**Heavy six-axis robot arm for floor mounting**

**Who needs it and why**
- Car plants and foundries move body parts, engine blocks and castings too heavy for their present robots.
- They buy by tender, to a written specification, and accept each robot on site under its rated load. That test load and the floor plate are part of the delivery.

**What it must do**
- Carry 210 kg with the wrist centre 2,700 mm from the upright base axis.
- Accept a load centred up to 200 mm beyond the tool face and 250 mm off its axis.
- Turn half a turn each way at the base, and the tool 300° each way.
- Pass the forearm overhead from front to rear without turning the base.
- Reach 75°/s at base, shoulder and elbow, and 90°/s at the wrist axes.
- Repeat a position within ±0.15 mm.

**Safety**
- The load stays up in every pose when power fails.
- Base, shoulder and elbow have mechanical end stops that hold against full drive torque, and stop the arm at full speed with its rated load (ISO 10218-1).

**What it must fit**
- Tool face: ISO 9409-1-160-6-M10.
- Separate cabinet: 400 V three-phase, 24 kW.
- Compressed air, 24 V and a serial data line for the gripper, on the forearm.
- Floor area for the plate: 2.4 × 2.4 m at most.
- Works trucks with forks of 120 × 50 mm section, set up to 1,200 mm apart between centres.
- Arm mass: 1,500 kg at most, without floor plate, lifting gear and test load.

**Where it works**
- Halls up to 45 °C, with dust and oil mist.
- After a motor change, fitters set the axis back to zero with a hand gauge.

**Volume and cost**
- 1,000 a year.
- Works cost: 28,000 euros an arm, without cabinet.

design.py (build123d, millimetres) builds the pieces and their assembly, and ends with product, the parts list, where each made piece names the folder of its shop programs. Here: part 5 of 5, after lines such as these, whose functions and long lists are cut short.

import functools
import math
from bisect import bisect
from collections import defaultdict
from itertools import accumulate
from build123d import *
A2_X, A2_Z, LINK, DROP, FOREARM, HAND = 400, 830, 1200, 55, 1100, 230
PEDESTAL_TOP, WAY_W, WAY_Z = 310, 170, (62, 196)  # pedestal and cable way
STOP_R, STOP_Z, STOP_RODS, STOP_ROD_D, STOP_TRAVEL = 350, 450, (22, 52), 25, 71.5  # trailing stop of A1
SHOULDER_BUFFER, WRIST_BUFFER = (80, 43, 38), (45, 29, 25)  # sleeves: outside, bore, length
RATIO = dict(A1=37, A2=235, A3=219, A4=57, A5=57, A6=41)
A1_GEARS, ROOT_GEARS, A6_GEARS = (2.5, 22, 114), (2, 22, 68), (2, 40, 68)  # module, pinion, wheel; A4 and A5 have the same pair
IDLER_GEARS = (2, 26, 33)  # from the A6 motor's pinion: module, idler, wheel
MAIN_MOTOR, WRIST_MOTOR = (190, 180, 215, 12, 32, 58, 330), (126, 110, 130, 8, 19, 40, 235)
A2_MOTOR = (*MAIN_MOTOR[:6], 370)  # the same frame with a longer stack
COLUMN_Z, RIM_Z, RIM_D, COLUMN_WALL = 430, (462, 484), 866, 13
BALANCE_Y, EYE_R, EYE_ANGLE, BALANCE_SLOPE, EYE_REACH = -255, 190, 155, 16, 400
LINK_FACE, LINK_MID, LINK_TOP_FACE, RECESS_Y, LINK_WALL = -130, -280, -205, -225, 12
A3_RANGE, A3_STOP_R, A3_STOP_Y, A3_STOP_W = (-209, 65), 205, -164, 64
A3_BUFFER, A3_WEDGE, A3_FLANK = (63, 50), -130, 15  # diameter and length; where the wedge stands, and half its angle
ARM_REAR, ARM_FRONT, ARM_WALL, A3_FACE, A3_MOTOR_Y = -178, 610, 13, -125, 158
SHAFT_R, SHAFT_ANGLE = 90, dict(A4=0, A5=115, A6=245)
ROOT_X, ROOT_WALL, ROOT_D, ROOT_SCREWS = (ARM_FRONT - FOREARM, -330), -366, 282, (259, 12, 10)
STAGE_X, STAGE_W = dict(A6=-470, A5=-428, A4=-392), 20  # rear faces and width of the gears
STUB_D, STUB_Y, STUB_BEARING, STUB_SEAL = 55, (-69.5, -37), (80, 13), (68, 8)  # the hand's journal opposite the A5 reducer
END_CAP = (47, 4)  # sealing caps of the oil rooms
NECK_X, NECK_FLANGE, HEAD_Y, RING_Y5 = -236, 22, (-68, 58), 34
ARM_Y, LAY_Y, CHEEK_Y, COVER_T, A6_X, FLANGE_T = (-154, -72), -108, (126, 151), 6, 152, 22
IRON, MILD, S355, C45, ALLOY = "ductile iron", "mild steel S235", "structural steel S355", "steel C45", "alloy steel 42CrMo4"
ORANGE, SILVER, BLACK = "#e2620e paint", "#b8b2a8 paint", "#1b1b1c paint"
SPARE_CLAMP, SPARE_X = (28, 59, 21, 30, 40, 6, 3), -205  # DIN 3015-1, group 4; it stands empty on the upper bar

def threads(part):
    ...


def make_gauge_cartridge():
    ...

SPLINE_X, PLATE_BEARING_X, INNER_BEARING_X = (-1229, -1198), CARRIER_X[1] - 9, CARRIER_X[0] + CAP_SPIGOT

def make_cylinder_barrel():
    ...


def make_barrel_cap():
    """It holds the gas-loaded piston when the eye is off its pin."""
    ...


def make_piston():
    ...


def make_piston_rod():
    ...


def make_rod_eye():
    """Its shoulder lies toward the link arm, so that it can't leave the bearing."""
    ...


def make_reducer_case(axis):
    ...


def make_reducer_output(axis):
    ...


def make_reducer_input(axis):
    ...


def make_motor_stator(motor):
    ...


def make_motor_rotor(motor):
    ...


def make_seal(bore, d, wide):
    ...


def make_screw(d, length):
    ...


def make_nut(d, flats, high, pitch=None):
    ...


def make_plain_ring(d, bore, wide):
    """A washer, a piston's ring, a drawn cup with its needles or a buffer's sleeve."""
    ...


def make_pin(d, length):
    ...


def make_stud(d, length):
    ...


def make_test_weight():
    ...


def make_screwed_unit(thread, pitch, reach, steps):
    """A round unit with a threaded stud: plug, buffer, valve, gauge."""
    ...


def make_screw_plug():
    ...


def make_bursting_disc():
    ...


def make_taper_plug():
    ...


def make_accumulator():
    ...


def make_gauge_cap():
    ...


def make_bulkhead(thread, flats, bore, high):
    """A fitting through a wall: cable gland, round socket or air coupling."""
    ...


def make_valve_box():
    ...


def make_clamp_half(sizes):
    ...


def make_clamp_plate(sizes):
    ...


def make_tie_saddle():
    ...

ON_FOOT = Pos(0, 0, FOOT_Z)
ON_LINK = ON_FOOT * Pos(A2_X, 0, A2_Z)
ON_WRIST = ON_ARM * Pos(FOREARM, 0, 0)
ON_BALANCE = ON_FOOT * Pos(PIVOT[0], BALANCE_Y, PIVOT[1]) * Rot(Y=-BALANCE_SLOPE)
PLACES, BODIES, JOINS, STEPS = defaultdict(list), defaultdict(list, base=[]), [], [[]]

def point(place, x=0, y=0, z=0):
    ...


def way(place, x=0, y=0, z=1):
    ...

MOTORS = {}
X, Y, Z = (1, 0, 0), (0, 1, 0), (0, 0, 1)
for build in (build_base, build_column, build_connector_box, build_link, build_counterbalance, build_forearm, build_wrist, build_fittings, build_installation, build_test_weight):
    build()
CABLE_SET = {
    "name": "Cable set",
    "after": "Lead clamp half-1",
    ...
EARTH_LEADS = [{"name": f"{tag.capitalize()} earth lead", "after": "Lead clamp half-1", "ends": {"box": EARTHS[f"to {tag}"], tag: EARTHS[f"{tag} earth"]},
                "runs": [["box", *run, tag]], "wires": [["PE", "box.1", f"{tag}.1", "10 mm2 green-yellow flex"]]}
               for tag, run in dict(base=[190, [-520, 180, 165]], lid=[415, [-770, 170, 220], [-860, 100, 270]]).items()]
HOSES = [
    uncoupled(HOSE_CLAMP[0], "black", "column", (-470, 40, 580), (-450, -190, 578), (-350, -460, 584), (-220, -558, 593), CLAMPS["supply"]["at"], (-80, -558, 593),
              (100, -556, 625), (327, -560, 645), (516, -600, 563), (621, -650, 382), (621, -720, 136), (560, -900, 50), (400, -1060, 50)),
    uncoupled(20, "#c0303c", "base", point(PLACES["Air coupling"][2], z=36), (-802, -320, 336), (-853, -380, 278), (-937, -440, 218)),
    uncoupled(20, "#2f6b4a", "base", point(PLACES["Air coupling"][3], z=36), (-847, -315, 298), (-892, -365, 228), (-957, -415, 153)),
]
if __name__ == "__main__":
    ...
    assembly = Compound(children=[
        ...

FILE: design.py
        *[place * make_screw(6, 80) for place in PLACES["Screw M6x80"]],  # Screw M6x80
        *[place * make_screw(8, 16) for place in PLACES["Screw M8x16"]],  # Screw M8x16
        *[place * make_screw(8, 20) for place in PLACES["Screw M8x20"]],  # Screw M8x20
        *[place * make_screw(8, 25) for place in PLACES["Screw M8x25"]],  # Screw M8x25
        *[place * make_screw(8, 30) for place in PLACES["Screw M8x30"]],  # Screw M8x30
        *[place * make_screw(8, 35) for place in PLACES["Screw M8x35"]],  # Screw M8x35
        *[place * make_screw(8, 45) for place in PLACES["Screw M8x45"]],  # Screw M8x45
        *[place * make_screw(8, 55) for place in PLACES["Screw M8x55"]],  # Screw M8x55
        *[place * make_screw(8, 90) for place in PLACES["Screw M8x90"]],  # Screw M8x90
        *[place * make_screw(10, 25) for place in PLACES["Screw M10x25"]],  # Screw M10x25
        *[place * make_screw(10, 30) for place in PLACES["Screw M10x30"]],  # Screw M10x30
        *[place * make_screw(10, 40) for place in PLACES["Screw M10x40"]],  # Screw M10x40
        *[place * make_screw(10, 45) for place in PLACES["Screw M10x45"]],  # Screw M10x45
        *[place * make_screw(10, 60) for place in PLACES["Screw M10x60"]],  # Screw M10x60
        *[place * make_screw(10, 110) for place in PLACES["Screw M10x110"]],  # Screw M10x110
        *[place * make_screw(10, 160) for place in PLACES["Screw M10x160"]],  # Screw M10x160
        *[place * make_screw(10, 180) for place in PLACES["Screw M10x180"]],  # Screw M10x180
        *[place * make_screw(12, 30) for place in PLACES["Screw M12x30"]],  # Screw M12x30
        *[place * make_screw(12, 35) for place in PLACES["Screw M12x35"]],  # Screw M12x35
        *[place * make_screw(12, 55) for place in PLACES["Screw M12x55"]],  # Screw M12x55
        *[place * make_screw(12, 60) for place in PLACES["Screw M12x60"]],  # Screw M12x60
        *[place * make_screw(12, 75) for place in PLACES["Screw M12x75"]],  # Screw M12x75
        *[place * make_screw(12, 110) for place in PLACES["Screw M12x110"]],  # Screw M12x110
        *[place * make_screw(12, 120) for place in PLACES["Screw M12x120"]],  # Screw M12x120
        *[place * make_screw(16, 30) for place in PLACES["Screw M16x30"]],  # Screw M16x30
        *[place * make_screw(16, 35) for place in PLACES["Screw M16x35"]],  # Screw M16x35
        *[place * make_screw(16, 60) for place in PLACES["Screw M16x60"]],  # Screw M16x60
        *[place * make_screw(16, 65) for place in PLACES["Screw M16x65"]],  # Screw M16x65
        *[place * make_screw(20, 110) for place in PLACES["Screw M20x110"]],  # Screw M20x110
        *[place * make_screw(20, 180) for place in PLACES["Screw M20x180"]],  # Screw M20x180
        *[place * make_screw_plug() for place in PLACES["Screw plug"]],  # Screw plug
        *[place * make_pin(*END_CAP) for place in PLACES["Sealing cap"]],  # Sealing cap
        *[place * make_stud(6, 8) for place in PLACES["Set screw M6x8"]],  # Set screw M6x8
        *[place * make_seal(12, 19, 5) for place in PLACES["Shaft seal 12x19x5"]],  # Shaft seal 12x19x5
        *[place * make_seal(18, 28, 7) for place in PLACES["Shaft seal 18x28x7"]],  # Shaft seal 18x28x7
        *[place * make_seal(22, 35, 7) for place in PLACES["Shaft seal 22x35x7"]],  # Shaft seal 22x35x7
        *[place * make_seal(24, 40, 7) for place in PLACES["Shaft seal 24x40x7"]],  # Shaft seal 24x40x7
        *[place * make_seal(25, 42, 7) for place in PLACES["Shaft seal 25x42x7"]],  # Shaft seal 25x42x7
        *[place * make_seal(32, 42, 7) for place in PLACES["Shaft seal 32x42x7"]],  # Shaft seal 32x42x7
        *[place * make_seal(48, 72, 8) for place in PLACES["Shaft seal 48x72x8"]],  # Shaft seal 48x72x8
        *[place * make_seal(STUB_D, *STUB_SEAL) for place in PLACES["Shaft seal 55x68x8"]],  # Shaft seal 55x68x8
        *[place * make_seal(110, 140, 12) for place in PLACES["Shaft seal 110x140x12"]],  # Shaft seal 110x140x12
        *[place * make_plain_ring(14, 10.1, 1) for place in PLACES["Shim 10x14"]],  # Shim 10x14
        *[place * make_plain_ring(*SHOULDER_BUFFER) for place in PLACES["Shoulder buffer"]],  # Shoulder buffer
        *[place * make_motor_stator(A2_MOTOR) for place in PLACES["Shoulder motor"]],  # Shoulder motor
        *[place * make_motor_rotor(A2_MOTOR) for place in PLACES["Shoulder motor rotor"]],  # Shoulder motor rotor
        *[place * make_clamp_half(SPARE_CLAMP) for place in PLACES["Spare clamp half"]],  # Spare clamp half
        *[place * make_clamp_plate(SPARE_CLAMP) for place in PLACES["Spare clamp plate"]],  # Spare clamp plate
        *[place * make_taper_plug() for place in PLACES["Taper plug"]],  # Taper plug
        *[place * make_test_weight() for place in PLACES["Test weight"]],  # Test weight
        *[place * make_stud(20, 260) for place in PLACES["Tie rod"]],  # Tie rod
        *[place * make_tie_saddle() for place in PLACES["Tie saddle"]],  # Tie saddle
        *[place * make_valve_box() for place in PLACES["Valve box"]],  # Valve box
        *[place * make_plain_ring(18, 10.5, 2) for place in PLACES["Washer M10"]],  # Washer M10
        *[place * make_plain_ring(*WRIST_BUFFER) for place in PLACES["Wrist buffer"]],  # Wrist buffer
        *[place * make_motor_stator(WRIST_MOTOR) for place in PLACES["Wrist motor"]],  # Wrist motor
        *[place * make_motor_rotor(WRIST_MOTOR) for place in PLACES["Wrist motor rotor"]],  # Wrist motor rotor
    ])

    def made(folder, material, finish, **more):
        return {"folder": folder, "material": material, "finish": finish, **more}

    def bought(name, finish, grams, material, part=None):
        return {"bought": name, "finish": finish, "grams": grams, "material": material, **({"threads": threads(part)} if part else {})}

    pieces = {
        "Base frame": made("base_frame", IRON, ORANGE),
        "Base stop pin": made("base_stop_pin", ALLOY, "steel"),
        "Notch post": made("notch_post", C45, "blackened steel"),
        "Elbow notch post": made("elbow_notch_post", C45, "blackened steel"),

        "A1 centre gear": made("a1_centre_gear", ALLOY, "steel"),
        "Base band": made("base_band", "steel DC01", BLACK),
        "Column": made("column", IRON, ORANGE),
        "Cable tube": made("cable_tube", MILD, "zinc steel"),
        "Filler pipe": made("filler_pipe", MILD, "zinc steel"),
        "A1 pinion shaft": made("a1_pinion_shaft", C45, "steel"),
        "A1 pinion": made("a1_pinion", "case-hardening steel 16MnCr5", "steel"),
        "Stop block": made("stop_block", C45, "blackened steel"),
        "Stop rod": made("stop_rod", ALLOY, "steel"),
        "Stop cushion": made("stop_cushion", "rubber NBR", "black rubber"),
        "Stop slider": made("stop_slider", C45, "blackened steel"),
        "Gauge cartridge": made("gauge_cartridge", "stainless steel 303", "stainless steel", threads=threads(make_gauge_cartridge())),
        "Gauge spring": made("gauge_spring", "spring steel", "steel"),
        "Gauge pin": made("gauge_pin", "stainless steel 304", "stainless steel"),
        "Shoulder stop pin": made("shoulder_stop_pin", ALLOY, "steel"),
        "Floor plate": made("floor_plate", MILD, "#5c554e paint"),
        "Foundation pad": made("foundation_pad", MILD, "#5c554e paint"),
        "Connector box": made("connector_box", "steel DC01", BLACK),
        "Box bearer": made("box_bearer", MILD, "zinc steel"),
        "Link arm": made("link_arm", IRON, ORANGE),
        "Eye pin": made("eye_pin", ALLOY, "steel"),
        "Trunnion cover": made("trunnion_cover", MILD, BLACK),
        "Cylinder head": made("cylinder_head", S355, BLACK),
        "Trunnion": made("trunnion", S355, BLACK),
        "Cylinder barrel": made("cylinder_barrel", S355, BLACK, threads=threads(make_cylinder_barrel())),
        "Rod guide": made("rod_guide", "phosphor bronze", "bronze"),
        "Piston rod": made("piston_rod", ALLOY, "black chrome", threads=threads(make_piston_rod())),
        "Piston": made("piston", C45, "steel", threads=threads(make_piston())),
        "Barrel cap": made("barrel_cap", C45, "blackened steel", threads=threads(make_barrel_cap())),
        "Rod eye": made("rod_eye", C45, "blackened steel", threads=threads(make_rod_eye())),
        "Trunnion retainer": made("trunnion_retainer", MILD, BLACK),
        "Eye retainer": made("eye_retainer", ALLOY, "blackened steel"),
        "Shroud": made("shroud", "steel DC01", BLACK),
        "Shroud spacer": made("shroud_spacer", MILD, BLACK),
        "Shroud back": made("shroud_back", "steel DC01", BLACK),
        "Shroud end": made("shroud_end", "steel DC01", BLACK),
        "Shroud stay": made("shroud_stay", MILD, BLACK),
        "Shaft guard": made("shaft_guard", MILD, BLACK),
        "A1 coupling": made("a1_coupling", C45, "steel"),
        "Forearm": made("forearm", "aluminium A356", SILVER),
        "Wrist root": made("wrist_root", "aluminium A356", SILVER),
        "A4 wheel": made("a4_wheel", "case-hardening steel 16MnCr5", "steel"),
        "Wrist body": made("wrist_body", IRON, SILVER),
        "Hollow shaft": made("hollow_shaft", ALLOY, "steel"),
        "A5 gear spacer": made("a5_gear_spacer", C45, "steel"),
        "Inner shaft": made("inner_shaft", ALLOY, "steel"),
        "Wrist stop pin": made("wrist_stop_pin", ALLOY, "steel"),
        "Tilting body": made("tilting_body", IRON, SILVER),
        "A6 pinion": made("a6_pinion", "case-hardening steel 16MnCr5", "steel"),
        "Lay shaft": made("lay_shaft", ALLOY, "steel"),
        "Thrust collar": made("thrust_collar", C45, "steel"),
        "A6 gear spacer": made("a6_gear_spacer", C45, "steel"),
        "Cross shaft": made("cross_shaft", ALLOY, "steel"),
        "Cross shaft sleeve": made("cross_shaft_sleeve", C45, "steel"),
        "A6 wheel": made("a6_wheel", "case-hardening steel 16MnCr5", "steel"),
        "Fork cheek": made("fork_cheek", S355, SILVER),
        "Wrist gasket": made("wrist_gasket", "rubber NBR", "black rubber"),
        "Wrist cover": made("wrist_cover", "aluminium 6061-T6", SILVER),
        "Bearing plate": made("bearing_plate", "aluminium 6061-T6", "aluminium"),
        "Bearing cap": made("bearing_cap", "aluminium 6061-T6", "aluminium"),
        "Long shaft": made("long_shaft", C45, "steel"),
        "A5 wheel": made("a5_wheel", "case-hardening steel 16MnCr5", "steel"),
        "A6 first wheel": made("a6_first_wheel", "case-hardening steel 16MnCr5", "steel"),
        "Wrist pinion": made("wrist_pinion", "case-hardening steel 16MnCr5", "steel"),
        "A6 idler post": made("a6_idler_post", C45, "steel"),
        "A6 idler": made("a6_idler", "case-hardening steel 16MnCr5", "steel"),
        "Wrist coupling": made("wrist_coupling", C45, "steel"),
        "Tool flange": made("tool_flange", ALLOY, "steel"),
        "Pocket plate": made("pocket_plate", S355, "#b5a878 paint"),
        "Fork pocket": made("fork_pocket", MILD, "#b5a878 paint"),
        "Pocket shoe": made("pocket_shoe", MILD, "#b5a878 paint"),
        "Converter box": made("converter_box", "aluminium A356", BLACK),
        "Converter board": made("converter_board", "FR4", "green plastic"),
        "Clamp bracket": made("clamp_bracket", MILD, "zinc steel"),
        "Roof bracket": made("roof_bracket", MILD, "zinc steel"),
        "Hose bar": made("hose_bar", MILD, BLACK),
        "Forearm bracket": made("forearm_bracket", MILD, "zinc steel"),
        "Ring holder": made("ring_holder", "aluminium 6061-T6", BLACK),
        "Converter gasket": made("converter_gasket", "rubber NBR", "black rubber"),
        "Converter lid": made("converter_lid", "aluminium 6061-T6", BLACK),
        "Connector box lid": made("connector_box_lid", "steel DC01", "#4a4540 paint"),
        "Load adapter": made("load_adapter", "aluminium 6061-T6", "aluminium"),
        "Load foot": made("load_foot", S355, "#1c2150 paint"),
        "Load web": made("load_web", S355, "#1c2150 paint"),
        "Load rib": made("load_rib", S355, "#1c2150 paint"),
        "A1 output seal": bought("radial shaft seal FKM 440x470x8", "black rubber", 110, "rubber FKM"),
        "A1 reducer case": bought("hollow cycloidal reducer size 500, 4900 N m, ratio 37, with main bearings", BLACK, 58000, "steel", make_reducer_case("A1")),
        "A1 reducer input": bought("hollow cycloidal reducer size 500, 4900 N m, ratio 37, with main bearings", "steel", 4000, "steel", make_reducer_input("A1")),
        "A1 reducer output": bought("hollow cycloidal reducer size 500, 4900 N m, ratio 37, with main bearings", "steel", 88000, "steel", make_reducer_output("A1")),
        "A2 output seal": bought("radial shaft seal FKM 300x324x8", "black rubber", 75, "rubber FKM"),
        "A2 reducer case": bought("cycloidal reducer size 700, 7000 N m, ratio 235, with main bearings", BLACK, 26000, "steel", make_reducer_case("A2")),
        "A2 reducer input": bought("cycloidal reducer size 700, 7000 N m, ratio 235, with main bearings", "steel", 1700, "steel", make_reducer_input("A2")),
        "A2 reducer output": bought("cycloidal reducer size 700, 7000 N m, ratio 235, with main bearings", "steel", 68000, "steel", make_reducer_output("A2")),
        "A3 output seal": bought("radial shaft seal FKM 236x260x8", "black rubber", 59, "rubber FKM"),
        "A3 reducer case": bought("cycloidal reducer size 500, 4900 N m, ratio 219, with main bearings", ORANGE, 17000, "steel", make_reducer_case("A3")),
        "A3 reducer input": bought("cycloidal reducer size 500, 4900 N m, ratio 219, with main bearings", "steel", 1500, "steel", make_reducer_input("A3")),
        "A3 reducer output": bought("cycloidal reducer size 500, 4900 N m, ratio 219, with main bearings", "steel", 40000, "steel", make_reducer_output("A3")),
        "A4 output seal": bought("radial shaft seal FKM 176x186x8", "black rubber", 44, "rubber FKM"),
        "A4 reducer case": bought("hollow cycloidal reducer size 125, 1225 N m, ratio 57, with main bearings", "steel", 9000, "steel", make_reducer_case("A4")),
        "A4 reducer input": bought("hollow cycloidal reducer size 125, 1225 N m, ratio 57, with main bearings", "steel", 700, "steel", make_reducer_input("A4")),
        "A4 reducer output": bought("hollow cycloidal reducer size 125, 1225 N m, ratio 57, with main bearings", "steel", 11000, "steel", make_reducer_output("A4")),
        "A5 mitre gear": bought("hardened and ground mitre bevel gear module 3, 30 teeth, bore 30", "steel", 560, "steel"),
        "A5 output seal": bought("radial shaft seal FKM 186x198x8", "black rubber", 46, "rubber FKM"),
        "A5 reducer case": bought("cycloidal reducer size 125, 1225 N m, ratio 57, with main bearings", SILVER, 6500, "steel", make_reducer_case("A5")),
        "A5 reducer input": bought("cycloidal reducer size 125, 1225 N m, ratio 57, with main bearings", "steel", 300, "steel", make_reducer_input("A5")),
        "A5 reducer output": bought("cycloidal reducer size 125, 1225 N m, ratio 57, with main bearings", "steel", 8000, "steel", make_reducer_output("A5")),
        "A6 mitre gear": bought("hardened and ground mitre bevel gear module 2, 24 teeth, bore 12", "steel", 105, "steel"),
        "A6 output seal": bought("radial shaft seal FKM 140x150x8", "black rubber", 35, "rubber FKM"),
        "A6 reducer case": bought("cycloidal reducer size 60, 600 N m, ratio 41, with main bearings", SILVER, 4200, "steel", make_reducer_case("A6")),
        "A6 reducer input": bought("cycloidal reducer size 60, 600 N m, ratio 41, with main bearings", "steel", 180, "steel", make_reducer_input("A6")),
        "A6 reducer output": bought("cycloidal reducer size 60, 600 N m, ratio 41, with main bearings", "steel", 4300, "steel", make_reducer_output("A6")),
        "Accumulator": bought("diaphragm accumulator 0.95 l 350 bar, nitrogen", BLACK, 4800, "steel", make_accumulator()),
        "Air coupling": bought("bulkhead air coupling M20x1.5", "nickel", 110, "brass", make_bulkhead(20, 27, 5, 36)),
        "Band cap": bought("rubber blanking cap for an 80 hole", "black rubber", 30, "rubber EPDM"),
        "Bearing 3201 inner": bought("double-row angular contact ball bearing 3201 12x32x15.9", "steel", 16, "steel"),
        "Bearing 3201 outer": bought("double-row angular contact ball bearing 3201 12x32x15.9", "steel", 40, "steel"),
        "Bearing 3202 inner": bought("double-row angular contact ball bearing 3202 15x35x15.9", "steel", 20, "steel"),
        "Bearing 3202 outer": bought("double-row angular contact ball bearing 3202 15x35x15.9", "steel", 48, "steel"),
        "Bearing 3906 inner": bought("double-row angular contact ball bearing 3906 30x47x13", "steel", 25, "steel"),
        "Bearing 3906 outer": bought("double-row angular contact ball bearing 3906 30x47x13", "steel", 50, "steel"),
        "Bearing 6000 inner": {"bought": "BEARING 6000"},
        "Bearing 6000 outer": {"bought": "BEARING 6000"},
        "Bearing 6002 inner": {"bought": "BEARING 6002"},
        "Bearing 6002 outer": {"bought": "BEARING 6002"},
        "Bearing 6005 inner": {"bought": "BEARING 6005"},
        "Bearing 6005 outer": {"bought": "BEARING 6005"},
        "Bearing 6205 inner": {"bought": "BEARING 6205"},
        "Bearing 6205 outer": {"bought": "BEARING 6205"},
        "Bearing 6904 inner": bought("deep groove ball bearing 6904 20x37x9", "steel", 13, "steel"),
        "Bearing 6904 outer": bought("deep groove ball bearing 6904 20x37x9", "steel", 23, "steel"),
        "Bearing 6911 inner": bought("ball bearing 6911-2RS 55x80x13", "steel", 60, "steel"),
        "Bearing 6911 outer": bought("ball bearing 6911-2RS 55x80x13", "steel", 125, "steel"),
        "Bearing GE40 inner": bought("maintenance-free spherical plain bearing GE40 FW-2RS 40x68x40", "steel", 350, "steel"),
        "Bearing GE40 outer": bought("maintenance-free spherical plain bearing GE40 FW-2RS 40x68x40", "steel", 180, "steel"),
        "Bearing NNF5014 inner": bought("sealed double-row roller bearing NNF5014 70x110x54", "steel", 620, "steel"),
        "Bearing NNF5014 outer": bought("sealed double-row roller bearing NNF5014 70x110x54", "steel", 1230, "steel"),
        "Bonded seal M8": bought("bonded sealing washer 8.7x14x1", "zinc steel", 1, "steel"),
        "Bursting disc": bought("bursting disc plug M12x1.5, relief at 350 bar", "zinc steel", 30, "steel", make_bursting_disc()),
        "Button screw M4x10": {"bought": "ISO7380 M4x10", "finish": "blackened steel"},
        "Button screw M6x12": {"bought": "ISO7380 M6x12", "finish": "blackened steel"},
        "Button screw M8x20": {"bought": "ISO7380 M8x20", "finish": "blackened steel"},
        "Cable clamp half": bought("pipe clamp shell DIN 3015-1 group 5, bore 40", "black plastic", 38, "PA6"),
        "Cable clamp plate": bought("clamp cover plate DIN 3015-1 group 5", "zinc steel", 48, "steel"),
        "Cable gland": bought("cable gland M32x1.5 with multiple insert", "nickel", 90, "brass", make_bulkhead(32, 38, 19, 30)),
        "Circlip 35": {**bought("circlip for bores DIN 472 35x1.5", "blackened steel", 3.5, "spring steel"), "flexible": True},
        "Circlip 52": {**bought("circlip for bores DIN 472 52x2", "blackened steel", 8, "spring steel"), "flexible": True},
        "Clinch nut M5": {"bought": "CLINCH M5"},
        "Clinch nut M6": {"bought": "CLINCH M6"},
        "Data socket": bought("M23 panel socket, 12 pins", "nickel", 70, "brass", make_bulkhead(25, 30, 10, 28)),
        "Diamond pin": bought("hardened diamond locating pin 20x55", "steel", 115, "steel"),
        "Dowel 8x20": {"bought": "ISO2338 8x20"},
        "Dowel 10x24": {"bought": "ISO2338 10x24"},
        "Dowel 20x55": {"bought": "ISO2338 20x55"},
        "Earth stud": {"bought": "ROD M8x45"},
        "Elbow buffer": bought("solid polyurethane buffer 63x50, 95 Shore A, on a steel base with M12 stud", "black rubber", 260, "polyurethane rubber", make_screwed_unit(12, 1.75, 18, (A3_BUFFER,))),
        "End washer": bought("wide washer 4.3x15x1.2", "zinc steel", 2, "steel"),
        "Filling valve": bought("filling valve M12x1.5 400 bar", "blackened steel", 60, "steel", make_screwed_unit(12, 1.5, 10, ((19, 10), (16, 34)))),
        "Foot bolt": {"bought": "ISO4017 M24x90"},
        "Foot washer": {"bought": "ISO7089 M24"},
        "Gauge cap": bought("screw cap M16x1", "stainless steel", 9, "stainless steel", make_gauge_cap()),
        "Gauge clip": {"bought": "DIN6799 3.2"},
        "Gear room O-ring": bought("O-ring NBR 339x3", "black rubber", 10, "rubber NBR"),
        "Guide band": {**bought("piston guide strip 9.5x1.5, PTFE with bronze", "#6b5a3a plastic", 8, "PTFE"), "flexible": True},
        "Hose clamp half": bought("pipe clamp shell DIN 3015-2 group 4, bore 54", "black plastic", 140, "PA6"),
        "Hose clamp plate": bought("clamp cover plate DIN 3015-2 group 4", "blackened steel", 380, "steel"),
        "Hub cap": bought("rubber blanking cap for a 40 hole", "black rubber", 10, "rubber EPDM"),
        "Key 4x4x14": bought("parallel key DIN 6885 A 4x4x14", "steel", 2, "steel"),
        "Key 6x6x16": bought("parallel key DIN 6885 A 6x6x16", "steel", 4, "steel"),
        "Key 6x6x25": bought("parallel key DIN 6885 A 6x6x25", "steel", 7, "steel"),
        "Key 10x8x36": bought("parallel key DIN 6885 A 10x8x36", "steel", 21, "steel"),
        "Lead clamp half": bought("pipe clamp shell DIN 3015-1 group 5, bore 28", "black plastic", 42, "PA6"),
        "Locating pin": bought("hardened round locating pin 20x55", "steel", 130, "steel"),
        "Lock nut M20": bought("lock nut M20x1.5", "nickel", 12, "brass", make_nut(20, 27, 5, 1.5)),
        "Lock nut M25": bought("lock nut M25x1.5", "nickel", 12, "brass", make_nut(25, 30, 5, 1.5)),
        "Main motor": bought("AC servomotor 400 V 4.9 kW 27 N m 3300 rpm with 40 N m brake and resolver", BLACK, 22000, "aluminium"),
        "Main motor rotor": bought("AC servomotor 400 V 4.9 kW 27 N m 3300 rpm with 40 N m brake and resolver", "steel", 8000, "steel"),
        "Motor socket": bought("modular heavy-duty socket size 32, 500 V: 4 pins 70 A to 16 mm2, 8 pins 40 A to 10 mm2, 24 pins 16 A to 4 mm2", "#7d838c paint", 850, "aluminium"),
        "Needle bearing": bought("drawn cup needle roller bearing HK1210 12x16x10", "steel", 5, "steel"),
        "Needle bearing 18": bought("drawn cup needle roller bearing HK1812 18x24x12", "steel", 13, "steel"),
        "Nut M8": {"bought": "ISO4032 M8"},
        "Nut M12": {"bought": "ISO4032 M12"},
        "Nut M20": {"bought": "ISO4032 M20"},
        "O-ring 22.5x2": {"bought": "ORING 22.5x2"},
        "O-ring 45x3": {"bought": "ORING 45x3"},
        "O-ring 120x3": {"bought": "ORING 120x3"},
        "O-ring 150x3": {"bought": "ORING 150x3"},
        "O-ring 154x3": {"bought": "ORING 154x3"},
        "O-ring 238x3": {"bought": "ORING 238x3"},
        "O-ring 278x3": {"bought": "ORING 278x3"},
        "O-ring 339x3": {"bought": "ORING 339x3"},
        "O-ring 489x3": {"bought": "ORING 489x3"},
        "Piston seal": bought("hydraulic piston seal ISO 7425-1 63x52x4.2, 400 bar", "black rubber", 5, "polyurethane rubber"),
        "Pressure gauge": bought("pressure gauge 50 mm 400 bar", BLACK, 150, "steel", make_screwed_unit(12, 1.5, 10, ((17, 12), (50, 36)))),
        "Rod boot": bought("conical rubber boot for a 36 rod", "black rubber", 120, "rubber NBR"),
        "Rod seal": bought("hydraulic rod seal 36x46x7, 400 bar", "black rubber", 5, "polyurethane rubber"),
        "Rod wiper": bought("rod wiper seal 36x44x4", "black rubber", 3, "rubber NBR"),
        "Screw M3x8": {"bought": "ISO4762 M3x8", "finish": "blackened steel"},
        "Screw M5x12": {"bought": "ISO4762 M5x12", "finish": "blackened steel"},
        "Screw M5x16": {"bought": "ISO4762 M5x16", "finish": "blackened steel"},
        "Screw M6x16": {"bought": "ISO4762 M6x16", "finish": "blackened steel"},
        "Screw M6x35": {"bought": "ISO4762 M6x35", "finish": "zinc steel"},
        "Screw M6x55": {"bought": "ISO4762 M6x55", "finish": "zinc steel"},
        "Screw M6x70": {"bought": "ISO4762 M6x70", "finish": "zinc steel"},
        "Screw M6x80": {"bought": "ISO4762 M6x80", "finish": "zinc steel"},
        "Screw M8x16": {"bought": "ISO4762 M8x16", "finish": "blackened steel"},
        "Screw M8x20": {"bought": "ISO4762 M8x20", "finish": "blackened steel"},
        "Screw M8x25": {"bought": "ISO4762 M8x25", "finish": "blackened steel"},
        "Screw M8x30": {"bought": "ISO4762 M8x30", "finish": "blackened steel"},
        "Screw M8x35": {"bought": "ISO4762 M8x35", "finish": "blackened steel"},
        "Screw M8x45": {"bought": "ISO4762 M8x45", "finish": "blackened steel"},
        "Screw M8x55": {"bought": "ISO4762 M8x55", "finish": "blackened steel"},
        "Screw M8x90": {"bought": "ISO4762 M8x90", "finish": "blackened steel"},
        "Screw M10x25": {"bought": "ISO4762 M10x25", "finish": "zinc steel"},
        "Screw M10x30": {"bought": "ISO4762 M10x30", "finish": "blackened steel"},
        "Screw M10x40": {"bought": "ISO4762 M10x40", "finish": "blackened steel"},
        "Screw M10x45": {"bought": "ISO4762 M10x45", "finish": "blackened steel"},
        "Screw M10x60": {"bought": "ISO4762 M10x60", "finish": "blackened steel"},
        "Screw M10x110": {"bought": "ISO4762 M10x110", "finish": "zinc steel"},
        "Screw M10x160": {"bought": "ISO4762 M10x160", "finish": "blackened steel"},
        "Screw M10x180": {"bought": "ISO4762 M10x180", "finish": "blackened steel"},
        "Screw M12x30": {"bought": "ISO4762 M12x30", "finish": "blackened steel"},
        "Screw M12x35": {"bought": "ISO4762 M12x35", "finish": "blackened steel"},
        "Screw M12x55": {"bought": "ISO4762 M12x55", "finish": "blackened steel"},
        "Screw M12x60": {"bought": "ISO4762 M12x60", "finish": "blackened steel"},
        "Screw M12x75": {"bought": "ISO4762 M12x75", "finish": "blackened steel"},
        "Screw M12x110": {"bought": "ISO4762 M12x110", "finish": "zinc steel"},
        "Screw M12x120": {"bought": "ISO4762 M12x120", "finish": "zinc steel"},
        "Screw M16x30": {"bought": "ISO4762 M16x30", "finish": "blackened steel"},
        "Screw M16x35": {"bought": "ISO4762 M16x35", "finish": "blackened steel"},
        "Screw M16x60": {"bought": "ISO4762 M16x60", "finish": "blackened steel"},
        "Screw M16x65": {"bought": "ISO4762 M16x65", "finish": "blackened steel"},
        "Screw M20x110": {"bought": "ISO4762 M20x110", "finish": "blackened steel"},
        "Screw M20x180": {"bought": "ISO4762 M20x180", "finish": "blackened steel"},
        "Screw plug": bought("magnetic screw plug DIN 908 M12x1.5 with seal", "zinc steel", 11, "steel", make_screw_plug()),
        "Sealing cap": bought("bore sealing cap 47x4", "black rubber", 13, "rubber NBR"),
        "Set screw M6x8": {"bought": "ISO4026 M6x8"},
        "Shaft seal 12x19x5": bought("radial shaft seal FKM 12x19x5", "black rubber", 2, "rubber FKM"),
        "Shaft seal 18x28x7": bought("radial shaft seal FKM 18x28x7", "black rubber", 5, "rubber FKM"),
        "Shaft seal 22x35x7": bought("radial shaft seal FKM 22x35x7", "black rubber", 8, "rubber FKM"),
        "Shaft seal 24x40x7": bought("radial shaft seal FKM 24x40x7", "black rubber", 10, "rubber FKM"),
        "Shaft seal 25x42x7": bought("radial shaft seal FKM 25x42x7", "black rubber", 10, "rubber FKM"),
        "Shaft seal 32x42x7": bought("radial shaft seal FKM 32x42x7", "black rubber", 8, "rubber FKM"),
        "Shaft seal 48x72x8": bought("radial shaft seal FKM 48x72x8", "black rubber", 18, "rubber FKM"),
        "Shaft seal 55x68x8": bought("radial shaft seal FKM 55x68x8", "black rubber", 16, "rubber FKM"),
        "Shaft seal 110x140x12": bought("radial shaft seal FKM 110x140x12", "black rubber", 95, "rubber FKM"),
        "Shim 10x14": bought("shim ring 10x14x1", "steel", 0.6, "steel"),
        "Shoulder buffer": bought("polyurethane buffer sleeve 80x43x38", "black rubber", 160, "polyurethane rubber"),
        "Shoulder motor": bought("AC servomotor 400 V 6.5 kW 36 N m 3300 rpm with 50 N m brake and resolver", BLACK, 25500, "aluminium"),
        "Shoulder motor rotor": bought("AC servomotor 400 V 6.5 kW 36 N m 3300 rpm with 50 N m brake and resolver", "steel", 10000, "steel"),
        "Spare clamp half": bought("pipe clamp shell DIN 3015-1 group 4, bore 28", "black plastic", 24, "PA6"),
        "Spare clamp plate": bought("clamp cover plate DIN 3015-1 group 4", "blackened steel", 40, "steel"),
        "Taper plug": bought("taper screw plug DIN 906 M10x1", "zinc steel", 4, "steel", make_taper_plug()),
        "Test weight": bought("cast iron test weight 89.5 kg", "#3fa2e0 paint", 89500, "cast iron"),
        "Tie rod": {"bought": "ROD M20x260"},
        "Tie saddle": bought("screw-on saddle for 7.6 cable ties, M6", "black plastic", 4, "PA6"),
        "Valve box": bought("valve and I/O box for the tool, 24 V 20 W with the gripper, M12 sockets in and out for 24 V and RS-485, two air ports, two air outlets, IP65", BLACK, 1500, "aluminium"),
        "Washer M10": bought("hardened washer 10.5x18x2, 300 HV", "blackened steel", 3, "steel"),
        "Wrist buffer": bought("polyurethane buffer sleeve 45x29x25", "black rubber", 28, "polyurethane rubber"),
        "Wrist motor": bought("AC servomotor 400 V 2.5 kW 9 N m 3300 rpm with 13 N m brake and resolver", BLACK, 9000, "aluminium"),
        "Wrist motor rotor": bought("AC servomotor 400 V 2.5 kW 9 N m 3300 rpm with 13 N m brake and resolver", "steel", 2800, "steel"),
    }
    pieces["Test weight"]["prop"] = True

    def hinge(name, on, moves, at, axis, span=None):
        return {"name": name, "type": "hinge", "on": on, "moves": moves, "at": at, "axis": axis, **({"range": span} if span else {})}

    def spindle(name, on, at, axis):
        return hinge(name, on, name, at, axis)

    def geared(follows, drive, ratio, *between):
        return {"follows": follows, "drive": drive, "ratio": ratio, "between": between}

    def reduced(axis, follows, fixed, sign=1):
        return {**geared(follows, axis, sign * RATIO[axis], f"{axis} reducer input-1", f"{axis} reducer {fixed}-1"), "unit": True}

    centre = point(ON_WRIST)
    product = {
        "name": "Six-axis heavy payload industrial robot arm",
        "yearly": 1000,
        "pieces": pieces,
        "bodies": BODIES,
        "joins": JOINS,  # the welds are MAG fillets and seams, and their beads are not drawn
        "joints": [
            hinge("A1", "base", "column", point(ON_FOOT, z=PEDESTAL_TOP), Z, [-185, 185]),
            hinge("A2", "column", "link arm", point(ON_LINK, y=LINK_FACE), Y, [-56, 90]),
            hinge("A3", "link arm", "forearm", point(ON_LINK, 0, A3_FACE, LINK), Y, list(A3_RANGE)),
            hinge("A4", "forearm", "wrist", point(ON_WRIST, NECK_X), X, [-350, 350]),
            hinge("A5", "wrist", "hand", centre, Y, [-125, 125]),
            hinge("A6", "hand", "flange", point(ON_WRIST, HAND - FLANGE_T), X, [-350, 350]),
            spindle("A1 input", "column", point(ON_FOOT, z=COLUMN_Z), Z),
            spindle("A1 motor", "column", point(MOTORS["A1"]["place"]), Z),
            spindle("A2 motor", "column", point(MOTORS["A2"]["place"]), Y),
            spindle("A3 motor", "forearm", point(MOTORS["A3"]["place"]), Y),
            *[spindle(f"{axis} motor", "forearm", point(MOTORS[axis]["place"]), X) for axis in SHAFT_ANGLE],
            *[spindle(f"{axis} long shaft", "forearm", point(line, z=PLATE_BEARING_X), X) for axis, line in zip(SHAFT_ANGLE, PLACES["Long shaft"])],
            spindle("A6 idler", "forearm", point(PLACES["A6 idler"][0], z=STAGE_W / 2), X),
            spindle("A4 input", "forearm", point(ON_WRIST, ROOT_X[1]), X),
            spindle("A5 shaft", "wrist", point(ON_WRIST, -86), X),
            spindle("A5 input", "wrist", point(ON_WRIST, y=HEAD_Y[1]), Y),
            spindle("A6 shaft", "forearm", point(ON_WRIST, INNER_BEARING_X), X),
            spindle("A6 cross shaft", "hand", point(ON_WRIST, y=-60), Y),
            spindle("A6 lay shaft", "hand", point(ON_WRIST, 80, LAY_Y), X),
            spindle("A6 input", "hand", point(ON_WRIST, A6_X), X),
            hinge("balance swing", "column", "cylinder", point(ON_BALANCE, y=100), Y, [-8, 27]),
            {"name": "balance stroke", "type": "slide", "on": "cylinder", "moves": "rod", "at": point(ON_BALANCE), "axis": way(ON_BALANCE, 1, 0, 0), "range": [-46, 285]},
            # It is loose: from 173 degrees of A1 the base's pin pushes it along its rods, and onto a cushion at 186
            {"name": "trailing stop", "type": "slide", "on": "column", "moves": "trailing stop", "at": point(ON_FOOT, -STOP_R, 0, STOP_Z - STOP_RODS[0]), "axis": Y, "range": [-STOP_TRAVEL, STOP_TRAVEL], "holds_by": "load"},
        ],
        "loops": [{"between": ["rod", "link arm"], "at": point(ON_BALANCE, EYE_REACH), "axis": Y}],
        "stops": [
            {"joint": "trailing stop", "at": -STOP_TRAVEL, "between": ["Stop slider-1", "Stop cushion-1"]},
            {"joint": "trailing stop", "at": STOP_TRAVEL, "between": ["Stop slider-1", "Stop cushion-2"]},
        ],
        # Each wrist train is listed with the other axes at rest. In truth the A5 shaft also turns with A4, and the A6 shaft with A4 and A5
        "couples": [
            reduced("A1", "A1 input", "output", -1),
            geared("A1 motor", "A1 input", -A1_GEARS[2] / A1_GEARS[1], "A1 pinion-1", "A1 centre gear-1"),
            reduced("A2", "A2 motor", "case"),
            reduced("A3", "A3 motor", "output", -1),
            reduced("A4", "A4 input", "output"),
            geared("A4 long shaft", "A4 input", -ROOT_GEARS[2] / ROOT_GEARS[1], "Wrist pinion-1", "A4 wheel-1"),
            reduced("A5", "A5 input", "output"),
            geared("A5 shaft", "A5 input", 1, "A5 mitre gear-1", "A5 mitre gear-2"),
            geared("A5 long shaft", "A5 shaft", -ROOT_GEARS[2] / ROOT_GEARS[1], "Wrist pinion-2", "A5 wheel-1"),
            reduced("A6", "A6 input", "output"),
            geared("A6 lay shaft", "A6 input", -A6_GEARS[2] / A6_GEARS[1], "A6 pinion-1", "A6 wheel-1"),
            geared("A6 cross shaft", "A6 lay shaft", 1, "A6 mitre gear-4", "A6 mitre gear-2"),
            geared("A6 shaft", "A6 cross shaft", -1, "A6 mitre gear-1", "A6 mitre gear-3"),
            geared("A6 idler", "A6 shaft", -IDLER_GEARS[2] / IDLER_GEARS[1], "A6 idler-1", "A6 first wheel-1"),
            geared("A6 long shaft", "A6 idler", -IDLER_GEARS[1] / ROOT_GEARS[1], "Wrist pinion-3", "A6 idler-1"),
            *[geared(f"{axis} motor", f"{axis} long shaft", 1, f"Wrist coupling-{k}", f"Long shaft-{k}") for k, axis in enumerate(SHAFT_ANGLE, 1)],
        ],
        # Torque at the joint: the motor's, times the ratio, times 0.85 to 0.9, or the reducer's rating where that is less
        "drives": [{"joint": axis, "by": MOTORS[axis]["parts"], "rated": rated, "peak": peak, "speed": speed, "brake": True, **more} for axis, rated, peak, speed, more in [
            ("A1", 4400, 12000, 86, {}), ("A2", 7000, 16000, 84, {}), ("A3", 4900, 10000, 84, {}),
            ("A4", 1200, 2500, 100, {}), ("A5", 1200, 2500, 110, {"with": "A4"}), ("A6", 600, 1300, 184, {"with": "A5"})]],
        "tools": [{"on": "Tool flange-1", "at": point(ON_WRIST, HAND), "payload_kg": 210}],
        "order": STEPS[0],
        "harnesses": [CABLE_SET, *EARTH_LEADS],
        "cables": HOSES,
        "show": [
            {"move": {"A1": -40, "A2": 35, "A3": -5, "A4": 0, "A5": 55, "A6": 90}, "seconds": 1.5},
            {"move": {"A1": 10, "A2": -20, "A3": -25, "A4": 90, "A5": -40, "A6": 180}, "seconds": 1.5},
            {"move": {"A1": 60, "A2": 55, "A3": -55, "A4": -60, "A5": 45, "A6": -90}, "seconds": 2},
            {"move": {"A1": 0, "A2": 0, "A3": 0, "A4": 0, "A5": 0, "A6": 0}, "seconds": 1.5},
        ],
        "tolerances": {"together": [["Tilting body", "Fork cheek"]]},
        "stands": False,
        "mounted": ["Floor plate-1"],  # by four M30 anchors at its corners and eight M20 beside the pads, which belong to the building
        "spec": {"grams": 2245000, "volts": 400, "watts": 24000, "mates": [["Tool flange-1", "PCD 160"]],
                 "loads": [{"in": "Cylinder barrel-1", "bar": 290}]},
    }
